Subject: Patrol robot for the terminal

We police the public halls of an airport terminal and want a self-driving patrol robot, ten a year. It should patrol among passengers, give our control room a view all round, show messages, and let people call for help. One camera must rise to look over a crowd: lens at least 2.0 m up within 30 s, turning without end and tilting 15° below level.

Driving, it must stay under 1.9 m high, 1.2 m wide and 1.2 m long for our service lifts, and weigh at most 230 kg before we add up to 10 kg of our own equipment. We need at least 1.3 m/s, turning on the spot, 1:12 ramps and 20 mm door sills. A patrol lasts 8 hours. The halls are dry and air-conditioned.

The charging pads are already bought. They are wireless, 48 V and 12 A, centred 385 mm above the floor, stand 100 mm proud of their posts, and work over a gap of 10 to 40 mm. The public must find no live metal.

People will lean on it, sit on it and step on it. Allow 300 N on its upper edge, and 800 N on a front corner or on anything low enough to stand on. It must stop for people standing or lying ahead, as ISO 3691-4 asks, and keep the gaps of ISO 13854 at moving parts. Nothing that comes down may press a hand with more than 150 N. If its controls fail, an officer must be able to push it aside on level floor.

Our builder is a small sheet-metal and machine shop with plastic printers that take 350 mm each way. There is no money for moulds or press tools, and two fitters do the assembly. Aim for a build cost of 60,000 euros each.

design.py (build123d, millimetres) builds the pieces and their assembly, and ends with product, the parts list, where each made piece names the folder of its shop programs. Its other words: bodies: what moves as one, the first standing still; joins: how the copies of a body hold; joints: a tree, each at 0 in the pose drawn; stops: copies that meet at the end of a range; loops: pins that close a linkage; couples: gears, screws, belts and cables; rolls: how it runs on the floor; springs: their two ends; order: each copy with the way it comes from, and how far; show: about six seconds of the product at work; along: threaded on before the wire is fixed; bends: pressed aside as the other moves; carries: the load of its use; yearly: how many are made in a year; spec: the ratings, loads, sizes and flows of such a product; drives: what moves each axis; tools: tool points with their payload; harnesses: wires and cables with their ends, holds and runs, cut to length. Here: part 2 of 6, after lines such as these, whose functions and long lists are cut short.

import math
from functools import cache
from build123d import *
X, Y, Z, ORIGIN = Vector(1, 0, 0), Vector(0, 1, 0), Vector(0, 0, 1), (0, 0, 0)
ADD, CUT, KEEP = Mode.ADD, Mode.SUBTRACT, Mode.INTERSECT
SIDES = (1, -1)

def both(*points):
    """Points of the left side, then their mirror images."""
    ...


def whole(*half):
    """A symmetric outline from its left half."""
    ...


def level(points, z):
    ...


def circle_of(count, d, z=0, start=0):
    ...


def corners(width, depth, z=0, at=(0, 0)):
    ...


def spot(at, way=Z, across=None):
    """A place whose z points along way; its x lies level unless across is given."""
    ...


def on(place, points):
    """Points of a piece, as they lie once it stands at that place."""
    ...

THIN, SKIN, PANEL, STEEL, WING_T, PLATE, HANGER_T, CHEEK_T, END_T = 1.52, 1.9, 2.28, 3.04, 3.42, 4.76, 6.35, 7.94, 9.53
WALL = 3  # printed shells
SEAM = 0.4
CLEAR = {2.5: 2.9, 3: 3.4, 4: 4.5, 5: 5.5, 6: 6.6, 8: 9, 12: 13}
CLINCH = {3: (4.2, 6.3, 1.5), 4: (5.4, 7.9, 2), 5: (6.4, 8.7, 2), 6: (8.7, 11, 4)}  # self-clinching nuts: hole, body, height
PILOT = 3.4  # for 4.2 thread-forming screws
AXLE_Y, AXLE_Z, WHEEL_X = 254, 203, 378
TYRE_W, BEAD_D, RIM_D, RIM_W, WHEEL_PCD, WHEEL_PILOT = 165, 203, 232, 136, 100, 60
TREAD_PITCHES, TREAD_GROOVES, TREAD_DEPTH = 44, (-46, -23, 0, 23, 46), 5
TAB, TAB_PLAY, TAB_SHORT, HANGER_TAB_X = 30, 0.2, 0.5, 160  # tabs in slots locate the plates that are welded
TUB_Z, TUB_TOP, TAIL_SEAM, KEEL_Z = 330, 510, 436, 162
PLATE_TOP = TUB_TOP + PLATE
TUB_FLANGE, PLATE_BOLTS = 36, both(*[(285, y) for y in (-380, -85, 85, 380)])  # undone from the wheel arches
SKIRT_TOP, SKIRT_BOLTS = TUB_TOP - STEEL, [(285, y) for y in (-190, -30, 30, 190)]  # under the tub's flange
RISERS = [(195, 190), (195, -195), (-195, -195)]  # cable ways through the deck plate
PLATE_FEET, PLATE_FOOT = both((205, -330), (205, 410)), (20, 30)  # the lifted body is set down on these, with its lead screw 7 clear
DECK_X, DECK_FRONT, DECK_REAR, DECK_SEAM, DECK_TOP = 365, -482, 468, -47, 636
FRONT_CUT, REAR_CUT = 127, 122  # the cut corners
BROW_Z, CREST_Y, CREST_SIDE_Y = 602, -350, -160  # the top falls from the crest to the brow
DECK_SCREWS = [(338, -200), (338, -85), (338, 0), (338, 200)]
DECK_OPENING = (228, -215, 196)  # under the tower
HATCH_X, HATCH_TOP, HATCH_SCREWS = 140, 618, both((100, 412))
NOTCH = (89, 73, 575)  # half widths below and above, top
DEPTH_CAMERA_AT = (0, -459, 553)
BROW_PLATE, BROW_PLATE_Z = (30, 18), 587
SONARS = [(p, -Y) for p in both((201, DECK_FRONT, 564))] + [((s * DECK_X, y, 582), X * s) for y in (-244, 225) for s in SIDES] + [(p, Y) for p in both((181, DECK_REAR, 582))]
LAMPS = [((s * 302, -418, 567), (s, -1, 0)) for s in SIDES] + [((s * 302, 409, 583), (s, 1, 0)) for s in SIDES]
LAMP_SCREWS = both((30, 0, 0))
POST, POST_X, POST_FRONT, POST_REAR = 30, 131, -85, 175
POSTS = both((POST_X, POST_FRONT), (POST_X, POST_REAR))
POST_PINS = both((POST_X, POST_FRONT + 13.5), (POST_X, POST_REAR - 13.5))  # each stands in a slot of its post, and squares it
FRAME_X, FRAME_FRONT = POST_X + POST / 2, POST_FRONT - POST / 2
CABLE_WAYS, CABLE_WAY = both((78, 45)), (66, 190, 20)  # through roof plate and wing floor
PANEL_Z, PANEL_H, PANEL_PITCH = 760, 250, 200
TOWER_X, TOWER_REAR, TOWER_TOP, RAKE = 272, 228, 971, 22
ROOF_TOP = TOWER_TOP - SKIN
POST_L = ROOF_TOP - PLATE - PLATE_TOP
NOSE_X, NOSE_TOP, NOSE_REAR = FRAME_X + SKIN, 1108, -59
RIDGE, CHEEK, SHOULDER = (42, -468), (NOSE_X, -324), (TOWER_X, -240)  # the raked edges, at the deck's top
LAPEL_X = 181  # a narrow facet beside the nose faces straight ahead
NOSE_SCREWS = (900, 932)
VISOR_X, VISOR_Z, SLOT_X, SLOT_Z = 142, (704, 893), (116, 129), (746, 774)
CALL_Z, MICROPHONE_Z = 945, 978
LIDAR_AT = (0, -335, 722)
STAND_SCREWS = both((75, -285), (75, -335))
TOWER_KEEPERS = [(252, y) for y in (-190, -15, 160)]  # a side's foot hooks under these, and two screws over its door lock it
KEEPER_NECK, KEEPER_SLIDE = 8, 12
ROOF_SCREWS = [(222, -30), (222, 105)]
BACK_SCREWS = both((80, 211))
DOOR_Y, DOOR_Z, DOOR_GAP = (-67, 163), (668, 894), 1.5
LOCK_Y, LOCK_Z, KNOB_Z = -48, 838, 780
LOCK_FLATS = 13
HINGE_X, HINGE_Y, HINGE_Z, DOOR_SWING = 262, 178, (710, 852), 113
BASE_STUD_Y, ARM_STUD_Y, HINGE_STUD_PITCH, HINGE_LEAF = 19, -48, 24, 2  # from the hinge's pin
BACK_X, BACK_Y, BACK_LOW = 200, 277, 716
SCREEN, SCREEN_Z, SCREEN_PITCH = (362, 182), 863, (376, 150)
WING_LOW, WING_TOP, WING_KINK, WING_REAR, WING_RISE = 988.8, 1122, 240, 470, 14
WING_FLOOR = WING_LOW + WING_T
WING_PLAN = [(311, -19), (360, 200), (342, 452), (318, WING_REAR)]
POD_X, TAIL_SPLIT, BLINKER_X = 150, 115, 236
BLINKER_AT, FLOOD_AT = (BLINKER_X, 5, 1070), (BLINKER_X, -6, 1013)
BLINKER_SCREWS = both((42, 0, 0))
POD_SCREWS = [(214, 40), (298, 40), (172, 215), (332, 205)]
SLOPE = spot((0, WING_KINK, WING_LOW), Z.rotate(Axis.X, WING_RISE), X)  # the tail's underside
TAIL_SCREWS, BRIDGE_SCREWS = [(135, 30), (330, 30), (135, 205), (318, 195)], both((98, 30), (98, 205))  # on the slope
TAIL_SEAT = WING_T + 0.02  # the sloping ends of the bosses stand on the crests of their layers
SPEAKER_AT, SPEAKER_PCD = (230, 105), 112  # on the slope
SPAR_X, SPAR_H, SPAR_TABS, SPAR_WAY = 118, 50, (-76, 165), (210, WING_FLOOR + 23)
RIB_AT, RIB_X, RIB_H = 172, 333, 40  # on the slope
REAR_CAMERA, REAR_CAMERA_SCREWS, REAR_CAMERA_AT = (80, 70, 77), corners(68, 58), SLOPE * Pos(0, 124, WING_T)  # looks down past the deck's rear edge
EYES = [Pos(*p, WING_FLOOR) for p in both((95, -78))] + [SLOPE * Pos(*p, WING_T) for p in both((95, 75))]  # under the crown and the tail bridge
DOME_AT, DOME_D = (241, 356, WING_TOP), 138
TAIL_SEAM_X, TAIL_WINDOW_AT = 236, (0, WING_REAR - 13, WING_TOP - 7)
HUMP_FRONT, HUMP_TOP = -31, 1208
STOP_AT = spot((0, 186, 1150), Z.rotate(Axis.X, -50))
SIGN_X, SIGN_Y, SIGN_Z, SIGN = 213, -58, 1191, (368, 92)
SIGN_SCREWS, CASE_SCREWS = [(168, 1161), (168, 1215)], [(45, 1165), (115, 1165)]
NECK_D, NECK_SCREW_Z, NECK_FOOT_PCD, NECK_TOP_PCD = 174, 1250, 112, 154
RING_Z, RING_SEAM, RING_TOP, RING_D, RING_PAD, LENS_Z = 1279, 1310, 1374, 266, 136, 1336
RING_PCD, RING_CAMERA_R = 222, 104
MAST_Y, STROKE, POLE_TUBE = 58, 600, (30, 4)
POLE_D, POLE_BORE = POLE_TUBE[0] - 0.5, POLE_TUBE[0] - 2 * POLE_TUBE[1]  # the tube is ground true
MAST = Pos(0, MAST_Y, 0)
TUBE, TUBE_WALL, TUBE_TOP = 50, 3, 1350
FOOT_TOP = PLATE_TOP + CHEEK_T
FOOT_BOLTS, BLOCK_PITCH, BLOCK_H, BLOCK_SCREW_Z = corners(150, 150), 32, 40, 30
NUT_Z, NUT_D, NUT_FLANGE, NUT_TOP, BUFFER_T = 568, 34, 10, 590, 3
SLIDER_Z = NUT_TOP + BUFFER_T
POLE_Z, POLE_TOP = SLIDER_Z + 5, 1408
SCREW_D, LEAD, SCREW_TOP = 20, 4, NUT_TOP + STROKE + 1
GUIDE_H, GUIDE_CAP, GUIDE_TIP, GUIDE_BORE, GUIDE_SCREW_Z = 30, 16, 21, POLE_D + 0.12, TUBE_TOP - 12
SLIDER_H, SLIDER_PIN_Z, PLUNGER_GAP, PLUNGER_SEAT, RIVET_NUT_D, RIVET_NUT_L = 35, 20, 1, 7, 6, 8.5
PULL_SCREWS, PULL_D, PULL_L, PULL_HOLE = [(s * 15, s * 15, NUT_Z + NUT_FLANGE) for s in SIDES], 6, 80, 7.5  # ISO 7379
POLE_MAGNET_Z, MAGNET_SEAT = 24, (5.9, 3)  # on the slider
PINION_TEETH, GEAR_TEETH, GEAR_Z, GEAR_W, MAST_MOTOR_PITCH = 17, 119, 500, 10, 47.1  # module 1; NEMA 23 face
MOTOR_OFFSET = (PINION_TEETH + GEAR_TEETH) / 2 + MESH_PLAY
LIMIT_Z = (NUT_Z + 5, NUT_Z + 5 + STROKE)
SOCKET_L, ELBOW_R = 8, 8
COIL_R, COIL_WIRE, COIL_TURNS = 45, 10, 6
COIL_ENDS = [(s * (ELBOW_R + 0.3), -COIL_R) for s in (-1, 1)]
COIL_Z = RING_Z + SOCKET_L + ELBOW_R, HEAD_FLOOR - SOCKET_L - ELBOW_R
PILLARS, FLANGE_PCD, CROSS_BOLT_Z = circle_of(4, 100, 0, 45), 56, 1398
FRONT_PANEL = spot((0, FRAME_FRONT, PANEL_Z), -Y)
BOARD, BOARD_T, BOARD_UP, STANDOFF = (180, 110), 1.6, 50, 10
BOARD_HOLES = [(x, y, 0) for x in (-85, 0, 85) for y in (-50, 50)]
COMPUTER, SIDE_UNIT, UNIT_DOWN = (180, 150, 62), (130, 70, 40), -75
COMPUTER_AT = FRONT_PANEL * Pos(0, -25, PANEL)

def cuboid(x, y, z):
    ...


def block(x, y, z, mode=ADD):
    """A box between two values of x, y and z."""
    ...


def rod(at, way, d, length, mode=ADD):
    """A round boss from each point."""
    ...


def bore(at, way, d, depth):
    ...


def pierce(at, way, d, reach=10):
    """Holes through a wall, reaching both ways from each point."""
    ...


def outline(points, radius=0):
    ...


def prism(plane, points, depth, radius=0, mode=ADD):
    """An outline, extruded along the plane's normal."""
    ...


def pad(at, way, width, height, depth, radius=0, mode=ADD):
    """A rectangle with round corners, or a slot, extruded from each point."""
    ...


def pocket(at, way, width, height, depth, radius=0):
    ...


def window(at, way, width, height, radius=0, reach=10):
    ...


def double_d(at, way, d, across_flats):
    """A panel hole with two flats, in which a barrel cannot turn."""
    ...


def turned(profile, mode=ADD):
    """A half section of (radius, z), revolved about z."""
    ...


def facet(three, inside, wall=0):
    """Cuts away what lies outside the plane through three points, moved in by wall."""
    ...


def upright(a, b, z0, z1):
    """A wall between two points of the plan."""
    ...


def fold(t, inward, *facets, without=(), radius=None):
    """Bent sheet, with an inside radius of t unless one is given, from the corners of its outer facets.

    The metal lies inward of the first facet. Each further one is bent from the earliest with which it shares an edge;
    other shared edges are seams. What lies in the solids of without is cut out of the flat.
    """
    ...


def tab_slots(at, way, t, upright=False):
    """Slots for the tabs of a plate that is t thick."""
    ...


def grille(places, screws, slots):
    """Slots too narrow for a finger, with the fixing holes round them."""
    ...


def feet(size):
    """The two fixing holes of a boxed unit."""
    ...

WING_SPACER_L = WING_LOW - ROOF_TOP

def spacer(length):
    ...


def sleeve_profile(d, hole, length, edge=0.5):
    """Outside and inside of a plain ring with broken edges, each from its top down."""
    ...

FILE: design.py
def make_hub_cap():
    with BuildPart() as cap:
        r = WHEEL_PILOT / 2
        turned([(0, 0), (r - 2, 0), (r - 2, -10), (r - 0.5, -10), (r + 0.4, -8), (r + 0.4, -6.8), (r, -6.5), (r, 0), (r + 1.5, 0), (r + 1, 2), (10, 2), (9, 4), (0, 4)])
    return cap.part


def make_tyre():
    with BuildPart() as tyre:
        half, bead, seat = TYRE_W / 2, RIM_W / 2 - 6, BEAD_D / 2 - 2.1  # the bead is stretched onto its seat
        with BuildSketch(Plane.XZ):
            with BuildLine():
                ThreePointArc((AXLE_Z - 8, -56), (AXLE_Z, 0), (AXLE_Z - 8, 56))
                for s in SIDES:
                    ThreePointArc((AXLE_Z - 8, s * 56), (AXLE_Z - 16, s * 70), (AXLE_Z - 30, s * 79))
                    ThreePointArc((AXLE_Z - 30, s * 79), (152, s * half), (RIM_D / 2 + 1, s * (bead + 7)))
                    Polyline((RIM_D / 2 + 1, s * (bead + 7)), (RIM_D / 2 + 1, s * bead), (seat, s * bead), (seat, s * (bead - 14)), (150, s * 73), (178, s * 60), (188, 0))
            make_face()
        revolve(axis=Axis.Z)
        for s in SIDES:  # a rib round each sidewall
            turned([(164, s * (half - 4)), (169, s * (half - 4)), (168, s * half), (165, s * half)])
        grooves = []
        for z in TREAD_GROOVES:  # zigzag tread
            root = AXLE_Z - TREAD_DEPTH - abs(z) / 8
            section = lambda k: Wire.make_polygon([(r, 0, z + 6 * (-1) ** k + w) for r, w in [(root, -2), (210, -3), (210, 3), (root, 2)]])
            grooves.append(Solid.make_loft([section(k).rotate(Axis.Z, (k + 0.5) * 180 / TREAD_PITCHES - 0.1 * (k == 2 * TREAD_PITCHES)) for k in range(2 * TREAD_PITCHES + 1)], ruled=True))
        add(grooves, mode=CUT, clean=False)
    return tyre.part


# ---------------------------------------------------------------- deck


def make_deck_plate():
    with BuildPart() as plate:
        x, front, rear = DECK_X - 3, DECK_FRONT + 3, DECK_REAR - 3
        prism(Plane.XY.offset(TUB_TOP), whole((80, -446), (92, front), (x - FRONT_CUT + 2, front), (x, front + FRONT_CUT - 2), (x, rear - REAR_CUT + 2), (x - REAR_CUT + 2, rear)), PLATE, 4)
        pierce(level(PLATE_BOLTS + PLATE_FEET, TUB_TOP), Z, CLINCH[6][0])
        pierce(level(both(*DECK_SCREWS) + HATCH_SCREWS, TUB_TOP), Z, 6)
        pierce(level(both(*SKIRT_BOLTS), TUB_TOP), Z, 14)  # clears the skirts' nuts
        pierce(level(POSTS, TUB_TOP), Z, CLEAR[8])
        pierce(level(POST_PINS, TUB_TOP), Z, 8)
        pierce(on(MAST, level(FOOT_BOLTS, TUB_TOP)), Z, CLEAR[8])
        window((0, MAST_Y + 15, TUB_TOP), Z, 128, 158, 64)  # round the mast's gears
        pierce(level(RISERS, TUB_TOP), Z, 40)
        window([(x, y, TUB_TOP) for x in range(-120, 121, 40) for y in (-290, 320)], Z, 24, 170, 12)  # air from the tub
    return plate.part


def deck_openings(sonars, lamps):
    for at, way in sonars:
        pierce(at, way, 18.4)
    for at, way in lamps:
        pierce(at, way, 14)
        pierce(on(spot(at, way), LAMP_SCREWS), way, CLEAR[4])


def deck_flange(side, y0, y1):
    return level([(side * DECK_X, y0), (side * DECK_X, y1), (side * 326, y1), (side * 326, y0)], PLATE_TOP)


def make_deck_front():
    """The seams of both halves of the deck are TIG welded and dressed."""
    with BuildPart() as deck:
        seam, corner_y, front_x, crest_x = DECK_SEAM - SEAM, DECK_FRONT + FRONT_CUT, DECK_X - FRONT_CUT, DECK_X + CREST_Y - CREST_SIDE_Y
        open_x, open_y, _ = DECK_OPENING
        facets = [level(whole((crest_x, CREST_Y), (DECK_X, CREST_SIDE_Y), (DECK_X, seam), (open_x, seam), (open_x, open_y), (open_x - 40, open_y - 40)), DECK_TOP),
                  whole((crest_x, CREST_Y, DECK_TOP), (front_x, DECK_FRONT, BROW_Z)),
                  [(x, DECK_FRONT, z) for x, z in whole((front_x, BROW_Z), (front_x, PLATE_TOP), (NOTCH[0], PLATE_TOP), NOTCH[1:])]]
        for s in SIDES:
            facets += [[(s * crest_x, CREST_Y, DECK_TOP), (s * DECK_X, CREST_SIDE_Y, DECK_TOP), (s * DECK_X, corner_y, BROW_Z), (s * front_x, DECK_FRONT, BROW_Z)],
                       upright((s * DECK_X, corner_y), (s * front_x, DECK_FRONT), PLATE_TOP, BROW_Z),
                       [(s * DECK_X, y, z) for y, z in [(seam, DECK_TOP), (CREST_SIDE_Y, DECK_TOP), (corner_y, BROW_Z), (corner_y, PLATE_TOP), (seam, PLATE_TOP)]],
                       deck_flange(s, corner_y, seam)]
        fold(SKIN, -Z, *facets, without=[cuboid((s * 360, s * 370), (CREST_SIDE_Y - 16, CREST_SIDE_Y + 5), (DECK_TOP - 5, DECK_TOP + 1)) for s in SIDES])
        deck_openings(SONARS[:4], LAMPS[:2])
        pierce(level(both(*DECK_SCREWS[:2]), PLATE_TOP) + level(both(TOWER_KEEPERS[0]), DECK_TOP), Z, CLINCH[5][0])
        pierce(level(STAND_SCREWS, DECK_TOP), Z, 4.8)
    return deck.part


def make_deck_rib():
    """Stands under a sloping corner of the deck, from the middle of the cut corner to beyond the crest."""
    with BuildPart() as rib:
        run = (CREST_SIDE_Y - DECK_FRONT - FRONT_CUT) / math.sqrt(2)
        rise = (DECK_TOP - BROW_Z) / run
        under = lambda u: (u, BROW_Z + rise * u - SKIN * math.hypot(1, rise))
        top, low = DECK_TOP - SKIN, BROW_Z - 22
        prism(Plane.XY, [(SKIN, low), (30, low), (run + 40, top - 14), (run + 40, top), (run + 3, top), under(run - 3), under(SKIN + 5), (SKIN, BROW_Z - 6)], WING_T)
    return rib.part


def make_deck_rear():
    with BuildPart() as deck:
        seam, corner_y, rear_x = DECK_SEAM + SEAM, DECK_REAR - REAR_CUT, DECK_X - REAR_CUT
        open_x, _, open_y = DECK_OPENING
        facets = [level(whole((rear_x, DECK_REAR), (DECK_X, corner_y), (DECK_X, seam), (open_x, seam), (open_x, open_y + 20), (140, open_y + 20), (120, open_y)), DECK_TOP),
                  [(x, DECK_REAR, z) for x, z in whole((rear_x, DECK_TOP), (rear_x, PLATE_TOP), (HATCH_X + 1.5, PLATE_TOP), (HATCH_X + 1.5, HATCH_TOP + 1.5))]]
        for s in SIDES:
            facets += [upright((s * DECK_X, corner_y), (s * rear_x, DECK_REAR), PLATE_TOP, DECK_TOP),
                       upright((s * DECK_X, seam), (s * DECK_X, corner_y), PLATE_TOP, DECK_TOP),
                       deck_flange(s, corner_y, seam)]
        fold(SKIN, -Z, *facets)
        deck_openings(SONARS[4:], LAMPS[2:])
        pierce(level(both(*DECK_SCREWS[2:]), PLATE_TOP) + level(both(*TOWER_KEEPERS[1:]) + BACK_SCREWS, DECK_TOP), Z, CLINCH[5][0])
    return deck.part


def make_deck_hatch():
    with BuildPart() as hatch:
        fold(SKIN, -Y, upright(*both((HATCH_X, DECK_REAR)), PLATE_TOP, HATCH_TOP), level(whole((HATCH_X, DECK_REAR), (HATCH_X, DECK_REAR - 68)), PLATE_TOP))
        pierce(level(HATCH_SCREWS, PLATE_TOP), Z, CLINCH[5][0])
    return hatch.part


def make_depth_housing():
    """The recess in the deck's front, with the depth camera's pocket behind it."""
    with BuildPart() as housing:
        _, y, z = DEPTH_CAMERA_AT
        front, low = DECK_FRONT + SKIN, PLATE_TOP + 1
        prism(Plane.XY.offset(low), whole((100, front), (100, front + 6), (84, y + 14), (52, y + 29)), 70)
        with BuildSketch(Plane.XZ.offset(-DECK_FRONT)):
            Polygon(*whole((NOTCH[0], PLATE_TOP), NOTCH[1:]), align=None)
        with BuildSketch(Plane.XZ.offset(WALL - y)):
            Polygon(*whole((NOTCH[0] - 14, PLATE_TOP), (NOTCH[1] - 6, NOTCH[2] - 3)), align=None)
        loft(ruled=True, mode=CUT)
        prism(Plane.YZ.offset(-72), [(y - 4, low - 1), (y - 4, low + 12), (y + 30, low + 8), (y + 30, low - 1)], 144, mode=CUT)
        block((-45.4, 45.4), (y - 0.4, y + 25), (z - 12.9, z + 40), CUT)
        window(DEPTH_CAMERA_AT, Y, 78, 12, 6, 5)
        bore(both((22.5, y + 24, z)), Y, CLEAR[3], 6)
        pocket((0, y + 24, z + 14), Y, 18, 44, 6)  # for the plug
    return housing.part


def make_brow_plate():
    """The small dark field over the depth camera's slot, which bears the robot's number."""
    with BuildPart() as plate:
        pad(ORIGIN, Z, *BROW_PLATE, 1.5, 1)
    return plate.part


# ---------------------------------------------------------------- frame

POST_QUARTER = [(15, 4.1), (15, 14), (14, 15), (4.1, 15), (4.1, 12.8), (8.2, 12.8), (8.2, 10.2), (4, 6), (-4, 6), (-8.2, 10.2), (-8.2, 12.8), (-4.1, 12.8)]
POST_SECTION = [p for turn in (lambda x, y: (x, y), lambda x, y: (-y, x), lambda x, y: (-x, -y), lambda x, y: (y, -x)) for p in (turn(*q) for q in POST_QUARTER)]
POST_CORE, POST_TAP = 6.8, 24


def make_post():
    """30 x 30 slotted profile, tapped M8 in its ends."""
    with BuildPart() as post:
        prism(Plane.XY, POST_SECTION, POST_L)
        bore(ORIGIN, Z, POST_CORE, POST_L)
        pierce([ORIGIN, (0, 0, POST_L)], Z, 8, POST_TAP)
    return post.part


def make_slot_nut():
    """For the profile's slot 8; z = 0 is the profile's face. The sprung ball holds it where it is pushed."""
    with BuildPart() as nut:
        prism(Plane.XZ.offset(-12), whole((3.9, -0.6), (3.9, -2.2), (7.8, -2.2), (7.8, -4.6), (4.6, -8)), 19)
        with Locations((0, 7.5, -7)):
            Sphere(2)
        pierce(ORIGIN, Z, 5)
    return nut.part


def mast_ways(z):
    window((0, MAST_Y, z), Z, TUBE + 0.6, TUBE + 0.6, 1)
    window(level(CABLE_WAYS, z), Z, *CABLE_WAY)


def make_roof_plate():
    """Ties the posts' heads and steadies the mast."""
    with BuildPart() as plate:
        prism(Plane.XY.offset(ROOF_TOP - PLATE), whole((FRAME_X - 1, FRAME_FRONT), (FRAME_X - 1, -50), (232, -50), (232, 150), (FRAME_X, 200), (120, 224)), PLATE, 5)
        mast_ways(ROOF_TOP)
        pierce(level(POSTS, ROOF_TOP), Z, CLEAR[8])
        pierce(level(both(*ROOF_SCREWS) + BACK_SCREWS, ROOF_TOP), Z, 6)
        pierce(level(both(POD_SCREWS[0]), ROOF_TOP), Z, 14)  # the way to a pod's screw
    return plate.part


SIDE_PANEL_SCREWS, FRONT_PANEL_SCREWS = corners(POST_REAR - POST_FRONT, PANEL_PITCH), corners(2 * POST_X, PANEL_PITCH + 30)


def make_side_panel():
    with BuildPart() as panel:
        pad(ORIGIN, Z, POST_REAR - POST_FRONT + POST, PANEL_H, PANEL, 5)
        pierce(SIDE_PANEL_SCREWS, Z, CLEAR[5])
        pierce(on(Pos(0, BOARD_UP), BOARD_HOLES), Z, 4.2)
        pierce(on(Pos(0, UNIT_DOWN), feet(SIDE_UNIT)), Z, CLINCH[4][0])
    return panel.part


def make_front_panel():
    with BuildPart() as panel:
        pad(ORIGIN, Z, 2 * FRAME_X - 8, PANEL_H, PANEL, 5)
        pierce(FRONT_PANEL_SCREWS, Z, CLEAR[5])
        pierce(on(FRONT_PANEL.inverse() * COMPUTER_AT, feet(COMPUTER)), Z, CLINCH[4][0])
    return panel.part


def make_wing_spacer():
    return spacer(WING_SPACER_L)


# ---------------------------------------------------------------- tower

RIDGE_FACING = (-Y).rotate(Axis.X, -RAKE)


def raked(edge, z, side=1):
    """The point at height z of an edge that leans back."""
    return side * edge[0], edge[1] + (z - DECK_TOP) * math.tan(math.radians(RAKE)), z


def on_cheek(x):
    return x, RIDGE[1] + (x - RIDGE[0]) * (CHEEK[1] - RIDGE[1]) / (CHEEK[0] - RIDGE[0])


def cheek_facing(side):
    foot = Vector(raked(RIDGE, 0, side))
    return (Vector(raked(CHEEK, 0, side)) - foot).cross(Vector(raked(RIDGE, 1, side)) - foot).normalized() * side


VISOR_SCREWS = [(raked(on_cheek(x), z, s), cheek_facing(s)) for s in SIDES for x in (52, 136) for z in (VISOR_Z[0] + 9, VISOR_Z[1] - 9)]


def lidar_slot(margin):
    slot = outline(whole((SLOT_X[0] + margin, SLOT_Z[0] - margin), (SLOT_X[1] + margin, SLOT_Z[1] + margin)))
    return Solid.extrude(Plane.XZ * slot, -Y * 600)


def make_nose():
    with BuildPart() as nose:
        tip, foot = BROW_Z + 2, DECK_TOP + 1.2
        cheeks = [[raked(RIDGE, tip, s), raked(on_cheek(128), foot, s), raked(CHEEK, foot, s), raked(CHEEK, NOSE_TOP, s), raked(RIDGE, NOSE_TOP, s)] for s in SIDES]
        inner = [(NOSE_REAR, NOSE_TOP), (NOSE_REAR, PANEL_Z + PANEL_H / 2 + 3), (FRAME_FRONT - 8, PANEL_Z + PANEL_H / 2 + 3), (-180, 840), (-262, foot)]
        walls = [[raked(CHEEK, foot, s), raked(CHEEK, NOSE_TOP, s), *((s * NOSE_X, y, z) for y, z in inner)] for s in SIDES]
        fold(SKIN, Y, whole(raked(RIDGE, tip), raked(RIDGE, NOSE_TOP)), *cheeks, *walls, without=[lidar_slot(1)])
        pierce(raked((0, RIDGE[1]), CALL_Z), RIDGE_FACING, 22.3)  # IEC 60947 panel hole
        pierce(on(spot(raked((0, RIDGE[1]), MICROPHONE_Z), RIDGE_FACING), [ORIGIN, *corners(6, 6)]), RIDGE_FACING, 2)
        for at, way in VISOR_SCREWS:
            pierce(at, way, CLINCH[3][0], 3)
        pierce(both(*[(NOSE_X, POST_FRONT, z) for z in NOSE_SCREWS]), X, 6)
    return nose.part


def make_visor():
    """The screwed-on plate round the lidar's slot."""
    with BuildPart() as visor:
        low, high = VISOR_Z
        wings = [[raked(RIDGE, low, s), raked(on_cheek(VISOR_X), low, s), raked(on_cheek(VISOR_X), high, s), raked(RIDGE, high, s)] for s in SIDES]
        fold(THIN, -Y, whole(raked(RIDGE, low), raked(RIDGE, high)), *wings, without=[lidar_slot(0)])
        for at, way in VISOR_SCREWS:
            pierce(at, way, 3.6, 3)
    return visor.part


def nose_plan(z, inset, rear):
    """The nose's outline at a height, drawn in by inset."""
    return whole((RIDGE[0] - inset / 2, raked(RIDGE, z)[1] + inset), (NOSE_X - inset, raked(CHEEK, z)[1] + inset / 3), (NOSE_X - inset, rear))


def crown_body(wall):
    with BuildPart() as body:
        prism(Plane.XY.offset(NOSE_TOP), nose_plan(NOSE_TOP, 0, NOSE_REAR), 36 - wall)
        inside, brow, rim = (0, -150, NOSE_TOP), (40, -250, 1128), NOSE_TOP + 2
        facet([*both(raked(RIDGE, rim)), brow], inside, wall)
        facet([*both(brow), (0, NOSE_REAR - 20, 1144)], inside, wall)
        for s in SIDES:
            facet([raked(RIDGE, rim, s), raked(CHEEK, rim, s), (s * brow[0], *brow[1:])], inside, wall)
    return body.part


def make_crown():
    with BuildPart() as crown:
        add(crown_body(0))
        prism(Plane.XY.offset(NOSE_TOP - 10), nose_plan(NOSE_TOP, SKIN + 0.3, NOSE_REAR), 10)  # the lip that is bonded into the nose
        with BuildPart(mode=CUT):
            add(crown_body(WALL))
            block((-NOSE_X, NOSE_X), (-300, NOSE_REAR), (NOSE_TOP - 10, NOSE_TOP))
            prism(Plane.XY.offset(NOSE_TOP - 10), nose_plan(NOSE_TOP, 7, NOSE_REAR - WALL), 60, mode=KEEP)
    return crown.part


def make_lidar_stand():
    """Carries the lidar, and lines the slot with a floor and a back wall."""
    with BuildPart() as stand:
        _, y, z = LIDAR_AT
        pad((0, -310, DECK_TOP), Z, 170, 70, SLOT_Z[0] - 4 - DECK_TOP, 10)
        rod((0, y, z - 4), Z, 112, SLOT_Z[0] - z)
        prism(Plane.XY.offset(SLOT_Z[0] - 5), nose_plan(SLOT_Z[0], 4, -256), WALL)
        block((-FRAME_X + 4, FRAME_X - 4), (-259, -256), (SLOT_Z[0] - 5, SLOT_Z[1] + 8))
        block((-65, 65), (-350, -270), (DECK_TOP, z - 4), CUT)
        bore(LIDAR_AT, Z, 106, 40)
        block((-9, 18), (y, -270), (z, z + 17), CUT)  # for the leads
        bore(level(STAND_SCREWS, DECK_TOP), Z, PILOT, 16)
        pierce(both((30, y, z)), Z, CLEAR[4])
    return stand.part


def hinge_studs(x, y):
    """The flush-head studs of both hinges of a door, y from their pins."""
    return [(x, HINGE_Y + y, z + s * HINGE_STUD_PITCH / 2) for z in HINGE_Z for s in SIDES]


def make_tower_left():
    with BuildPart() as side:
        inner, knee = ((x, CHEEK[1] + 2) for x in (NOSE_X + 1.8, LAPEL_X))
        wall = [raked(SHOULDER, DECK_TOP), raked(SHOULDER, TOWER_TOP), (TOWER_X, TOWER_REAR, TOWER_TOP), (TOWER_X, TOWER_REAR, DECK_TOP)]
        shoulder, lapel = ([raked(a, DECK_TOP), raked(a, TOWER_TOP), raked(b, TOWER_TOP), raked(b, DECK_TOP)] for a, b in [(SHOULDER, knee), (knee, inner)])
        top = [*(raked(edge, TOWER_TOP) for edge in (SHOULDER, knee, inner)), (inner[0], TOWER_REAR, TOWER_TOP), (TOWER_X, TOWER_REAR, TOWER_TOP)]
        rear = upright((inner[0], TOWER_REAR), (TOWER_X, TOWER_REAR), DECK_TOP, TOWER_TOP)
        foot = level([SHOULDER, (TOWER_X, TOWER_REAR), (240, TOWER_REAR - 32), (240, SHOULDER[1] + 10)], DECK_TOP)
        fold(SKIN, -X, wall, shoulder, lapel, top, rear, foot, without=[
            cuboid((0, TOWER_X - 0.1), (-400, SHOULDER[1]), (0, DECK_TOP + 1)),
            cuboid((0, BACK_X + SEAM), (TOWER_REAR - 1, TOWER_REAR + 1), (0, 1000))])
        window((TOWER_X, sum(DOOR_Y) / 2, sum(DOOR_Z) / 2), X, DOOR_Y[1] - DOOR_Y[0], DOOR_Z[1] - DOOR_Z[0], 4)
        slot = KEEPER_NECK + 0.3  # bayonet slots
        window([(x, y + KEEPER_SLIDE / 2, DECK_TOP) for x, y in TOWER_KEEPERS], Z, slot, KEEPER_SLIDE + slot + 1, 3)
        window([(x + slot / 2 - 10, y + KEEPER_SLIDE + 1, DECK_TOP) for x, y in TOWER_KEEPERS], Z, 20, slot + 3, 2)
        pierce(level(ROOF_SCREWS, TOWER_TOP), Z, CLINCH[5][0])
        pierce(hinge_studs(TOWER_X, BASE_STUD_Y), X, 4)
    return side.part


def make_tower_right():
    return mirror(make_tower_left(), Plane.YZ)


SCREEN_AT = spot((0, BACK_Y, SCREEN_Z), Y)
LIGHT_SENSORS = [((-140, BACK_Y, 750), Y), ((-181, SIGN_Y, 1126), -Y)]


def make_tower_back():
    """The screen's housing."""
    with BuildPart() as back:
        edge = TOWER_REAR + SEAM
        face = upright(*both((BACK_X, BACK_Y)), BACK_LOW, TOWER_TOP)
        top = level(whole((BACK_X, BACK_Y), (BACK_X, edge), (120, edge), (110, 198)), TOWER_TOP)
        slope = whole((BACK_X, BACK_Y, BACK_LOW), (BACK_X, edge + 6, DECK_TOP))
        foot = level(whole((BACK_X, edge + 6), (BACK_X, 218), (140, 218), (120, 198)), DECK_TOP)
        ends = [[(s * BACK_X, y, z) for y, z in [(BACK_Y, BACK_LOW), (BACK_Y, TOWER_TOP), (edge, TOWER_TOP), (edge, DECK_TOP), (edge + 6, DECK_TOP)]] for s in SIDES]
        fold(SKIN, -Y, face, top, slope, foot, *ends, without=[cuboid((s * (BACK_X - 1), s * (BACK_X + 1)), (200, 250), (DECK_TOP - 1, DECK_TOP + 4)) for s in SIDES])
        window((0, BACK_Y, SCREEN_Z), Y, SCREEN[0] + 1, SCREEN[1] + 1, 1)
        pierce(on(SCREEN_AT, corners(*SCREEN_PITCH)), Y, 4.2)
        pierce((117, (BACK_Y + edge + 6) / 2, (BACK_LOW + DECK_TOP) / 2), (0, BACK_LOW - DECK_TOP, edge + 6 - BACK_Y), 6)
        pierce(level(BACK_SCREWS, DECK_TOP), Z, 6)
        pierce(level(BACK_SCREWS, TOWER_TOP), Z, CLINCH[5][0])
    return back.part


def make_sensor_window():
    """The dark plate below each display."""
    with BuildPart() as plate:
        pad(ORIGIN, Z, 40, 24, 1.5, 2)
    return plate.part


def make_door():
    with BuildPart() as door:
        pad((0, sum(DOOR_Y) / 2, sum(DOOR_Z) / 2), X, DOOR_Y[1] - DOOR_Y[0] - 2 * DOOR_GAP, DOOR_Z[1] - DOOR_Z[0] - 2 * DOOR_GAP, SKIN, 2.5)
        double_d((0, LOCK_Y, LOCK_Z), X, 16.3, LOCK_FLATS + 0.3)
        pierce((0, LOCK_Y, KNOB_Z), X, CLEAR[4])
        pierce(hinge_studs(0, ARM_STUD_Y), X, 4)
    return door.part


def make_door_stop():
    """Welded inside the doorway: the door shuts against its face, and the lock's cam turns behind it."""
    with BuildPart() as strip:
        pad((0, DOOR_Y[0] - 6, sum(DOOR_Z) / 2), X, 24, 200, SKIN, 3)
    return strip.part


# ---------------------------------------------------------------- wing

SLOPE_UP = Z.rotate(Axis.X, WING_RISE)


@cache
def wing_body(wall):
    """Both pods and the tail as one solid; with a wall, the room inside, open below."""
    with BuildPart() as body:
        block((-400, 400), (-30, WING_REAR - wall), (WING_FLOOR - wall, WING_TOP - wall))
        inside = (0, 200, 1060)
        facet(on(SLOPE, level([(0, 0), (1, 0), (0, 1)], WING_T + SEAM)), inside, -wall)  # the tail seats on its bosses, not on its rim
        for (y0, z0), (y1, z1) in [((-11, WING_LOW), (-19, 1036)), ((-19, 1036), (-2, 1100)), ((-2, 1100), (60, WING_TOP)), ((WING_REAR - 12, WING_TOP), (WING_REAR, WING_TOP - 12)), ((WING_REAR, 1064), (WING_REAR - 10, 1044))]:
            facet([(0, y0, z0), (1, y0, z0), (0, y1, z1)], inside, wall)
        for s in SIDES:
            plan = [(s * x, y) for x, y in WING_PLAN]
            for a, b in zip(plan, plan[1:]):
                facet(upright(a, b, 0, 1)[:3], inside, wall)
            for a, b in zip(plan, plan[1:3]):
                facet([(*a, WING_TOP - 20), (*b, WING_TOP - 20), (a[0] - s * 18, a[1], WING_TOP)], inside, wall)
                facet([(*a, WING_LOW + 20), (*b, WING_LOW + 20), (a[0] - s * 12, a[1], WING_LOW)], inside, wall)
    return body.part


def wing_shell(x, y, screws, way):
    """A length of the wing's skin, with a cross-ribbed boss over each screw of the floor."""
    rod(screws, way, 12, 140)
    for at in screws:
        add([spot(at, way) * cuboid((-a, a), (-b, b), (0, 140)) for a, b in [(12, 1.25), (1.25, 12)]])
    add(wing_body(WALL / 2), mode=KEEP)
    add(wing_body(0) - wing_body(WALL))
    block((-326, 326), (WING_REAR - 14, WING_REAR - 10.5), (1040, 1055), CUT)  # blunts the rear lip
    block(x, y, (WING_LOW, WING_TOP + 1), KEEP)
    bore(screws, way, PILOT, 16)


def make_pod_left():
    with BuildPart() as pod:
        block((163, 305), (-20, BLINKER_AT[1] + WALL), (1044, 1097))  # behind the lamps' recesses
        block((173, 299), (-20, FLOOD_AT[1] + WALL), (996, 1030))
        wing_shell((POD_X, 400), (-30, WING_KINK - 1), level(POD_SCREWS, WING_FLOOR), Z)
        pocket((BLINKER_X - 2, *BLINKER_AT[1:]), -Y, 134, 46, 30, 5)
        pocket(FLOOD_AT, -Y, 118, 26, 30, 5)
        for at in (BLINKER_AT, FLOOD_AT):
            pierce(at, Y, 14, 5)
            pierce(on(spot(at, -Y), BLINKER_SCREWS), Y, CLEAR[4], 5)
    return pod.part


def make_pod_right():
    return mirror(make_pod_left(), Plane.YZ)


def make_tail_left():
    with BuildPart() as tail:
        wing_shell((TAIL_SPLIT + SEAM / 2, 400), (WING_KINK - 0.5, 500), on(SLOPE, level(TAIL_SCREWS, TAIL_SEAT)), SLOPE_UP)
        pierce(DOME_AT, Z, 16.5)
        add(cuboid((TAIL_SEAM_X - 0.6, TAIL_SEAM_X + 0.6), (DOME_AT[1] + 60, WING_REAR), (WING_LOW, WING_TOP)) - wing_body(0.8), mode=CUT)
    return tail.part


def make_tail_right():
    return mirror(make_tail_left(), Plane.YZ)


def make_tail_bridge():
    with BuildPart() as bridge:
        pad(Vector(TAIL_WINDOW_AT) - Y * WALL, Y, 42, 22, 20)  # behind the window's recess
        wing_shell((SEAM / 2 - TAIL_SPLIT, TAIL_SPLIT - SEAM / 2), (WING_KINK - 0.5, 500), on(SLOPE, level(BRIDGE_SCREWS, TAIL_SEAT)), SLOPE_UP)
        pocket(TAIL_WINDOW_AT, Y, 36, 16, 20)
    return bridge.part


def make_tail_window():
    with BuildPart() as plate:
        pad(ORIGIN, Z, 31, 13, 1.5, 2)
    return plate.part


SPEAKERS, SPEAKER_SCREWS = [SLOPE * Pos(*p, WING_T) for p in both(SPEAKER_AT)], circle_of(4, SPEAKER_PCD, 0, 45)


def make_wing_floor():
    with BuildPart() as floor:
        flat = level(whole((FRAME_X - 1, FRAME_FRONT), (FRAME_X - 1, -11), (301, -11), (348, 200), (345, WING_KINK)), WING_LOW)
        slope = on(SLOPE, level(whole((345, 0), (351, 72), (341, 218), (327, 229)), 0))
        fold(WING_T, Z, flat, slope)
        mast_ways(WING_LOW)
        pierce(level(POSTS, WING_LOW), Z, CLEAR[8])
        pierce(level(both(*POD_SCREWS), WING_LOW), Z, 4.8)
        pierce(on(SLOPE, level(both(*TAIL_SCREWS) + BRIDGE_SCREWS, 0)), SLOPE_UP, 4.8)
        grille(SPEAKERS, SPEAKER_SCREWS, (44, 66, 78, 84, 86, 84, 78, 66, 44))
        window(REAR_CAMERA_AT.position, SLOPE_UP, 56, 46, 8)
        pierce(on(REAR_CAMERA_AT, REAR_CAMERA_SCREWS), SLOPE_UP, CLEAR[4])
        for eye in EYES:
            pierce(eye.position, Plane(eye).z_dir, CLEAR[8])
        tab_slots(both(*[(SPAR_X, y, WING_LOW) for y in SPAR_TABS]), Z, PLATE, upright=True)
    return floor.part


def make_wing_spar():
    """Lies over a front and a rear post, and carries the tail, on which people lean."""
    with BuildPart() as spar:
        slope = [p[1:] for p in on(SLOPE, [(0, 8, WING_T), (0, RIB_AT, WING_T), (0, RIB_AT, WING_T + RIB_H)])]
        top = [(WING_KINK - 6, WING_FLOOR + SPAR_H), (40, WING_FLOOR + SPAR_H), (FRAME_FRONT + 2, WING_FLOOR + 14)]
        prism(Plane.XY, [(FRAME_FRONT + 2, WING_FLOOR), (WING_KINK - 8, WING_FLOOR), *slope, *top], PLATE)
        pad([(y, WING_FLOOR, 0) for y in SPAR_TABS], Z, TAB, 2 * (WING_T - TAB_SHORT), PLATE)
        pierce((*SPAR_WAY, 0), Z, 22)
    return spar.part


def make_wing_rib():
    with BuildPart() as rib:
        prism(Plane.XY, whole((RIB_X, 0), (RIB_X, 16), (SPAR_X + 30, RIB_H)), PLATE, 3)
    return rib.part


# ---------------------------------------------------------------- hump, sign, neck and camera ring


def hump_body(wall):
    with BuildPart() as body:
        x, rear, inside = POD_X - SEAM, WING_KINK - 1, (0, MAST_Y, 1100)
        block((wall - x, x - wall), (HUMP_FRONT + wall, rear - wall), (WING_FLOOR - wall, HUMP_TOP - wall))
        facet([*both((1, 170, HUMP_TOP)), (0, rear, WING_TOP + 4)], inside, wall)
        for s in SIDES:
            facet([(s * x, 0, HUMP_TOP - 18), (s * x, 1, HUMP_TOP - 18), (s * (x - 18), 0, HUMP_TOP)], inside, wall)
            facet([(s * x, 165, WING_TOP), (s * 96, rear, WING_TOP), (s * x, 128, HUMP_TOP - 18)], inside, wall)
        block((wall - x, x - wall), (HUMP_FRONT + wall, rear - wall), (WING_FLOOR - wall, WING_TOP - wall))
    return body.part

def make_hump():
    with BuildPart() as hump:
        stop = Plane(STOP_AT)
        prism(stop.offset(-WALL), whole((30, -35), (43, -20), (43, 20), (30, 35)), 40)  # the stop button's well
        rod(on(MAST, circle_of(4, NECK_FOOT_PCD, HUMP_TOP, 45)), -Z, 11, 16)
        rod(both(*[(x, HUMP_FRONT, z) for x, z in CASE_SCREWS]), Y, 11, 16)
        add(hump_body(WALL / 2), mode=KEEP)
        add(hump_body(0) - hump_body(WALL))
        prism(stop.offset(24), whole((46, -38), (46, 38)), 2.6, 8)  # the bezel round the well
        for s in SIDES:
            bore(Vector(s * 117, 193, 1153) + Vector(s * 8, 6, 3), (-s * 8, -6, -3), 7, 12.5)
        prism(stop, whole((28, -32), (40, -19), (40, 19), (28, 32)), 40, mode=CUT)
        pierce(stop.origin, stop.z_dir, 22.5)  # IEC 60947 panel hole
        pierce((0, MAST_Y, HUMP_TOP), Z, 98)
        bore(on(MAST, circle_of(4, NECK_FOOT_PCD, HUMP_TOP, 45)), -Z, PILOT, 17)
        bore(both(*[(x, HUMP_FRONT, z) for x, z in CASE_SCREWS]), Y, PILOT, 17)
        window((0, 120, WING_FLOOR), X, 190, 190, 25, 160)  # cable ways to pods, tail and nose
        window((0, 100, WING_FLOOR), Y, 250, 190, 25, 160)
    return hump.part


def make_sign_case_left():
    with BuildPart() as case:
        low, top = SIGN_Z - SIGN[1] / 2 - 2.5, SIGN_Z + SIGN[1] / 2 + 3
        block((SEAM / 2, POD_X), (SIGN_Y, HUMP_FRONT), (low, top))
        prism(Plane.XY.offset(NOSE_TOP), [(POD_X, SIGN_Y), (SIGN_X, SIGN_Y), (SIGN_X, -24), (SIGN_X - 18, -4), (POD_X, -4)], top - NOSE_TOP)
        facet([*both((1, HUMP_FRONT, top)), (0, -4, top - 30)], (0, SIGN_Y, SIGN_Z))
        pocket((0, SIGN_Y, SIGN_Z), Y, SIGN[0] + 0.8, SIGN[1] + 0.8, 14)
        pocket((0, SIGN_Y, SIGN_Z), Y, 2 * POD_X - 10, SIGN[1] - 6, HUMP_FRONT - SIGN_Y - WALL)
        block((0, 20), (SIGN_Y, HUMP_FRONT - WALL), (low, SIGN_Z), CUT)  # the lead is laid in from the front
        pierce([(x, HUMP_FRONT, z) for x, z in CASE_SCREWS], Y, 4.8)
        pierce([(x, SIGN_Y + 14, z) for x, z in SIGN_SCREWS], Y, CLEAR[4])
        bore([(x, SIGN_Y + 14 + WALL, z) for x, z in SIGN_SCREWS], Y, 10, 50)
        bore([(x, SIGN_Y, 1126) for x in (POD_X + 6, SIGN_X - 6)], Y, 4, 3)
    return case.part


def make_sign_case_right():
    return mirror(make_sign_case_left(), Plane.YZ)


NECK_WAYS = (X, Y, -X)


def make_neck():
    with BuildPart() as neck:
        r = NECK_D / 2
        turned([(49, HUMP_TOP), (r - 20, HUMP_TOP), (r, HUMP_TOP + 24), (r, RING_Z), (r - WALL, RING_Z), (r - WALL, HUMP_TOP + 25), (r - 21.5, HUMP_TOP + WALL), (49, HUMP_TOP + WALL)])
        rod(circle_of(4, NECK_TOP_PCD, RING_Z, 45), -Z, 16, 46)
        bore(circle_of(4, NECK_TOP_PCD, RING_Z, 45), -Z, PILOT, 16)
        for way in NECK_WAYS:  # spokes to the mast's tube
            at = way * (TUBE / 2) + Z * NECK_SCREW_Z
            pad(at, way, 16, 16, r - TUBE / 2 - 1.5)
            bore(at, way, CLEAR[4], 10)
            bore(at + way * 4, way, 10, r)
        pierce(circle_of(4, NECK_FOOT_PCD, HUMP_TOP, 45), Z, 4.8, 4)
    return neck.part


RING_WAYS = [Vector(p) for p in circle_of(6, 2, 0, -90)]


@cache
def ring_body():
    """A bevelled drum with six flat camera pads, hollow."""
    with BuildPart() as body:
        r = RING_D / 2
        for way in RING_WAYS:
            pad((0, 0, (RING_Z + RING_TOP) / 2), way, 62, RING_TOP - RING_Z, RING_PAD)
            pad((0, 0, (RING_Z + RING_TOP) / 2), way, 76, RING_TOP - RING_Z, RING_PAD - 5)
        turned([(0, RING_Z), (r - 17, RING_Z), (r + 8, RING_Z + 13), (r + 8, RING_TOP - 8), (r - 9, RING_TOP), (0, RING_TOP)], KEEP)
        turned([(0, RING_Z), (r - 23, RING_Z), (r, RING_Z + 13), (r, RING_TOP - 9), (r - 16, RING_TOP), (0, RING_TOP)])
        turned([(0, RING_Z + WALL), (r - 24, RING_Z + WALL), (r - WALL, RING_Z + 15), (r - WALL, RING_TOP - 11), (r - 17, RING_TOP - WALL), (0, RING_TOP - WALL)], CUT)
    return body.part


def make_ring_base():
    with BuildPart() as base:
        add(ring_body())
        split(bisect_by=Plane.XY.offset(RING_SEAM - SEAM), keep=Keep.BOTTOM)
        rod(circle_of(3, RING_PCD, RING_Z + 5), Z, 14, RING_SEAM - RING_Z - 5)
        for way in RING_WAYS:  # the cameras' carriers
            at = way * RING_CAMERA_R + Z * LENS_Z
            pad(at - Z * 20, -way, 38, 70, 4)
            pierce(at, way, 12, 5)
            pierce(on(spot(at, way), both((12, 0, 0))), way, CLEAR[3], 5)
            pierce(way * 68 + Z * RING_Z, Z, 20, 4)
        bore(circle_of(3, RING_PCD, RING_Z), Z, 4.8, 40)
        bore(circle_of(3, RING_PCD, RING_Z), Z, 9, RING_SEAM - RING_Z - WALL)
        pierce(circle_of(4, NECK_TOP_PCD, RING_Z, 45), Z, 4.8, 4)
        window((0, 0, RING_Z), Z, TUBE + 0.8, TUBE + 0.8, 1)
        pierce((*COIL_ENDS[0], RING_Z), Z, 16.4)
    return base.part


def make_ring_cover():
    with BuildPart() as cover:
        add(ring_body())
        split(bisect_by=Plane.XY.offset(RING_SEAM), keep=Keep.TOP)
        rod(circle_of(3, RING_PCD, RING_SEAM), Z, 11, RING_TOP - RING_SEAM - 2)
        bore(circle_of(3, RING_PCD, RING_SEAM), Z, PILOT, 16)
        throat, mouth, low = 58, 76, RING_TOP - 24  # a funnel leads the coiled lead home
        turned([(0, low), (throat + WALL, low), (throat + WALL, low + 2), (mouth + WALL, RING_TOP), (0, RING_TOP)])
        turned([(0, low), (throat, low), (throat, low + 2), (mouth, RING_TOP), (0, RING_TOP)], CUT)
        for way in RING_WAYS:
            pierce(way * RING_PAD + Z * LENS_Z, way, 12)
            pierce(way * RING_PAD + Z * LENS_Z, way, 15.3, 2)
    return cover.part


def make_lens_window():
    with BuildPart() as disc:
        rod(ORIGIN, -Z, 15, 2)
    return disc.part


# ---------------------------------------------------------------- mast

TUBE_IN = TUBE - 2 * TUBE_WALL
TUBE_SCREWS = [(s * TUBE / 2, y, FOOT_TOP + BLOCK_SCREW_Z) for s in SIDES for y in (-13, 13)]
GUIDE_SCREWS = [(s * TUBE / 2, s * 16, GUIDE_SCREW_Z) for s in SIDES]


def make_mast_foot():
    with BuildPart() as foot:
        pad((0, 6, 0), Z, 180, 192, CHEEK_T, 10)
        pierce(FOOT_BOLTS, Z, 8)
        pierce(ORIGIN, Z, 24)
        pierce(corners(BLOCK_PITCH, BLOCK_PITCH), Z, CLEAR[5])
        pierce((0, MOTOR_OFFSET, 0), Z, 38.3)  # NEMA 23 pilot
        pierce(corners(MAST_MOTOR_PITCH, MAST_MOTOR_PITCH, 0, (0, MOTOR_OFFSET)), Z, 4)
    return foot.part


BLOCK = TUBE_IN - 0.2  # block and guide are milled to this play in the bore of the tube as it is delivered
SLIDER, SLIDER_BORE = TUBE_IN - 0.1 - PLUNGER_GAP, POLE_D - 0.04
PLUNGERS = [spot(way * (SLIDER - PLUNGER_GAP) / 2 + across * 14.5 + Z * SLIDER_H / 2, way) for way, across in [(X, -Y), (Y, -X)]]
POLE_MAGNET = spot(((SLIDER - PLUNGER_GAP) / 2, 0, POLE_MAGNET_Z), X)
LIMIT_SWITCHES = [spot((s * TUBE / 2, 0, z), X * s) for s, z in zip(SIDES, LIMIT_Z)]  # the upper one in the wall that the magnet doesn't pass
POLE_SWITCH = spot((TUBE / 2, 0, SLIDER_Z + POLE_MAGNET_Z), X)
SWITCHES = [*LIMIT_SWITCHES, POLE_SWITCH]


def make_mast_block():
    """Holds the lead screw's pair of 7001 bearings, and plugs the tube's foot."""
    with BuildPart() as plug:
        pad(ORIGIN, Z, BLOCK, BLOCK, BLOCK_H, 3)
        turned([(0, 0), (14.4, 0), (14, 0.4), (14, 16), (11, 16), (11, BLOCK_H), (0, BLOCK_H)], CUT)
        bore(corners(BLOCK_PITCH, BLOCK_PITCH), Z, 5, 12)
        pierce([(math.copysign(BLOCK / 2, x), y, BLOCK_SCREW_Z) for x, y, _ in TUBE_SCREWS], X, 5, 11)
    return plug.part


def make_mast_tube():
    with BuildPart() as tube:
        pad((0, 0, FOOT_TOP), Z, TUBE, TUBE, TUBE_TOP - FOOT_TOP, 4)
        pocket((0, 0, FOOT_TOP), Z, TUBE_IN, TUBE_IN, TUBE_TOP - FOOT_TOP, 1)
        pierce(TUBE_SCREWS, X, CLEAR[5], 4)
        pierce(GUIDE_SCREWS, X, CLEAR[4], 4)
        for way in NECK_WAYS:
            pierce(way * (TUBE / 2) + Z * NECK_SCREW_Z, way, RIVET_NUT_D, 4)
        pierce([place.position for place in SWITCHES], X, 8, 4)  # M8 x 1 for the limit switches and the pole's switch
    return tube.part


def make_pole():
    """Both cross holes are drilled in one setting: they clock the head to the slider, and so to the robot."""
    with BuildPart() as pole:
        rod((0, 0, POLE_Z), Z, POLE_D, POLE_TOP - POLE_Z)
        bore((0, 0, POLE_Z), Z, POLE_BORE, POLE_TOP - POLE_Z)
        pierce((0, 0, SLIDER_Z + SLIDER_PIN_Z), Y, 4, POLE_D)
        pierce((0, 0, CROSS_BOLT_Z), Y, 6.2, POLE_D)
    return pole.part


def make_mast_slider():
    """Two spring plungers press it into one corner of the tube, free of play in any bore from 43.4 to 44.5.

    It rests on the lead nut's buffer, and can part from it by 30, until the heads of two shoulder screws pull it down.
    So the last 30 over the camera ring close under the head's 33 N alone, against 8 to 11 N of the plungers and 10 to 20 N of the wiper.
    """
    with BuildPart() as slider:
        pad((-PLUNGER_GAP / 2, -PLUNGER_GAP / 2, 0), Z, SLIDER, SLIDER, SLIDER_H, 3)
        bore(ORIGIN, Z, POLE_BORE, SLIDER_H)
        r, floor = SLIDER_BORE / 2, POLE_Z - SLIDER_Z
        turned([(0, floor), (r, floor), (r, SLIDER_H - 0.5), (r + 0.5, SLIDER_H), (0, SLIDER_H)], CUT)
        pierce((0, 0, SLIDER_PIN_Z), Y, 4, TUBE)
        bore(level(PULL_SCREWS, 0), Z, PULL_HOLE, SLIDER_H)
        seat = lambda d, depth: Solid.revolve(Plane.XZ * outline([(0, 0), (d / 2, 0), (d / 2, -depth), (0, -depth - 0.3 * d)]), 360, Axis.Z)
        add([*(place * seat(6, PLUNGER_SEAT) for place in PLUNGERS), POLE_MAGNET * seat(*MAGNET_SEAT)], mode=CUT)
    return slider.part


def make_pull_screw():
    with BuildPart() as screw:
        turned([(0, -9.5), (2.5, -9.5), (2.5, 0), (PULL_D / 2, 0), (PULL_D / 2, PULL_L), (5, PULL_L), (5, PULL_L + 4.5), (0, PULL_L + 4.5)])
        prism(Plane.XY.offset(PULL_L + 2), circle_of(6, 3 / math.cos(math.pi / 6)), 3, mode=CUT)
    return screw.part


def make_plunger():
    with BuildPart() as plunger:
        rod(ORIGIN, -Z, 6.1, 7)  # its plastic body is 0.1 tight in the hole
        with Locations((0, 0, PLUNGER_GAP - 2.5)):
            Sphere(2.5)
    return plunger.part


def make_mast_guide():
    """Guides the pole at the tube's mouth, and holds the wiper; its cone leads the coiled lead down over the tube. z = 0 lies on the tube."""
    with BuildPart() as guide:
        pad(ORIGIN, Z, TUBE, TUBE, GUIDE_CAP, 4)
        turned([(0, 0), (GUIDE_TIP + GUIDE_CAP, 0), (GUIDE_TIP, GUIDE_CAP), (0, GUIDE_CAP)], KEEP)
        pad(ORIGIN, -Z, BLOCK, BLOCK, GUIDE_H, 3)
        r = GUIDE_BORE / 2
        turned([(0, -GUIDE_H), (r + 0.5, -GUIDE_H), (r, 0.5 - GUIDE_H), (r, GUIDE_CAP), (0, GUIDE_CAP)], CUT)
        bore((0, 0, GUIDE_CAP), -Z, 36, 2)
        bore((0, 0, GUIDE_CAP - 2), -Z, 38, 5)  # closed groove for the wiper
        for x, y, z in GUIDE_SCREWS:
            pierce((math.copysign(BLOCK / 2, x), y, z - TUBE_TOP), X, 4, 10.5)
    return guide.part


def spur(teeth, z0, z1, backlash=0.1):
    """Involute teeth of module 1 and 20 degrees, the first on +x."""
    pitch, pressure = teeth / 2, math.radians(20)
    base, root, tip = pitch * math.cos(pressure), pitch - 1.25, pitch + 1
    involute = lambda a: math.tan(a) - a
    half = lambda r: (math.pi / 2 - backlash) / teeth + involute(pressure) - involute(math.acos(min(base / r, 1)))
    radii = [root, max(base, pitch - 0.6), pitch + 0.2, tip]
    tooth = [(r, -half(r)) for r in radii] + [(r, half(r)) for r in reversed(radii)]
    prism(Plane.XY.offset(z0), [(r * math.cos(a + k * math.tau / teeth), r * math.sin(a + k * math.tau / teeth)) for k in range(teeth) for r, a in tooth], z1 - z0)


GEAR_SPACER = sleeve_profile(17, 12.2, FOOT_TOP - GEAR_Z - GEAR_W, 0.3)


def make_mast_gear():
    with BuildPart() as gear:
        spur(GEAR_TEETH, 0, GEAR_W)
        pierce(ORIGIN, Z, 12)
        block((0, 7.8), (-2, 2), (0, GEAR_W), CUT)  # DIN 6885 keyway
    return gear.part


def make_gear_spacer():
    with BuildPart() as ring:
        turned(GEAR_SPACER[0] + GEAR_SPACER[1][::-1])
    return ring.part


def make_mast_pinion():
    with BuildPart() as pinion:
        spur(PINION_TEETH, 0, GEAR_W + 2)
        pierce(ORIGIN, Z, 8, 12)
        block((0, 5), (-1, 1), (0, GEAR_W + 2), CUT)  # DIN 6885 keyway
    return pinion.part


def make_lead_screw():
    with BuildPart() as screw:  # DIN 103 Tr20 x 4; the bearings' shoulder lies inside its 15.5 core
        turned([(0, GEAR_Z - 13), (5, GEAR_Z - 13), (5, GEAR_Z + 0.3), (5.99, GEAR_Z + 0.3), (5.99, FOOT_TOP + 16), (7.5, FOOT_TOP + 16), (7.5, FOOT_TOP + 20),
                (SCREW_D / 2, FOOT_TOP + 22.5), (SCREW_D / 2, SCREW_TOP), (0, SCREW_TOP)])
        pocket((3.5, 0, GEAR_Z + GEAR_W / 2), X, 4, 8, 4, 2)
        bore((0, 0, SCREW_TOP), -Z, 6, 14)
    return screw.part


def make_lead_nut():
    """The tube keeps its square flange from turning."""
    with BuildPart() as nut:
        pad((0, 0, NUT_Z), Z, TUBE_IN - 1, TUBE_IN - 1, NUT_FLANGE, 4)
        rod((0, 0, NUT_Z), Z, NUT_D, NUT_TOP - NUT_Z)
        bore((0, 0, NUT_Z), Z, SCREW_D + 0.1, NUT_TOP - NUT_Z)
        bore(PULL_SCREWS, -Z, 5, NUT_FLANGE)
    return nut.part


STEADY = sleeve_profile(21.5, CLEAR[6], 12)


def make_screw_steady():
    """Centres the screw's tip in the pole, and stops the nut at the top."""
    with BuildPart() as ring:
        turned(STEADY[0] + STEADY[1][::-1])
    return ring.part


def make_mast_buffer():
    """One lies under the lead nut, and one between nut and slider."""
    with BuildPart() as ring:
        rod(ORIGIN, Z, NUT_D, BUFFER_T)
        pierce(ORIGIN, Z, 22)
    return ring.part


def make_mast_motor():
    with BuildPart() as motor:
        pad(ORIGIN, Z, 57, 57, 5, 4)
        rod(ORIGIN, -Z, 38.1, 1.6)
        rod(ORIGIN, Z, 56, 70)
        rod((0, 0, 70), Z, 52, 45)
        pierce(corners(MAST_MOTOR_PITCH, MAST_MOTOR_PITCH), Z, CLEAR[4])
        pierce(ORIGIN, Z, 8.1, 20)
    return motor.part


def make_mast_rotor():
    with BuildPart() as shaft:  # with its key
        low = GEAR_Z - 1 - FOOT_TOP
        rod((0, 0, low), Z, 7.97, 19.9 - low)
        block((0, 4.8), (-1, 1), (low + 1, low + 9))
    return shaft.part


def make_coiled_lead():
    with BuildPart() as lead:
        height = COIL_Z[1] - COIL_Z[0]
        path = Edge.make_helix(height / COIL_TURNS, height, COIL_R)
        with BuildSketch(Plane(path @ 0, z_dir=path % 0)):
            Circle(COIL_WIRE / 2)
        sweep(path=path, is_frenet=True)
    return lead.part


def make_lead_elbow():
    """The push-pull plug that is moulded onto each end of the coiled lead."""
    with BuildPart() as elbow:
        turned([(0, 0.2 - SOCKET_L), (5, 0.2 - SOCKET_L), (5, 0), (ELBOW_R, 0), (ELBOW_R, ELBOW_R + 3), (ELBOW_R - 3, ELBOW_R + 6.4), (0, ELBOW_R + 6.4)])
        rod((0, 0, ELBOW_R), X, COIL_WIRE + 2.4, ELBOW_R)
    return elbow.part
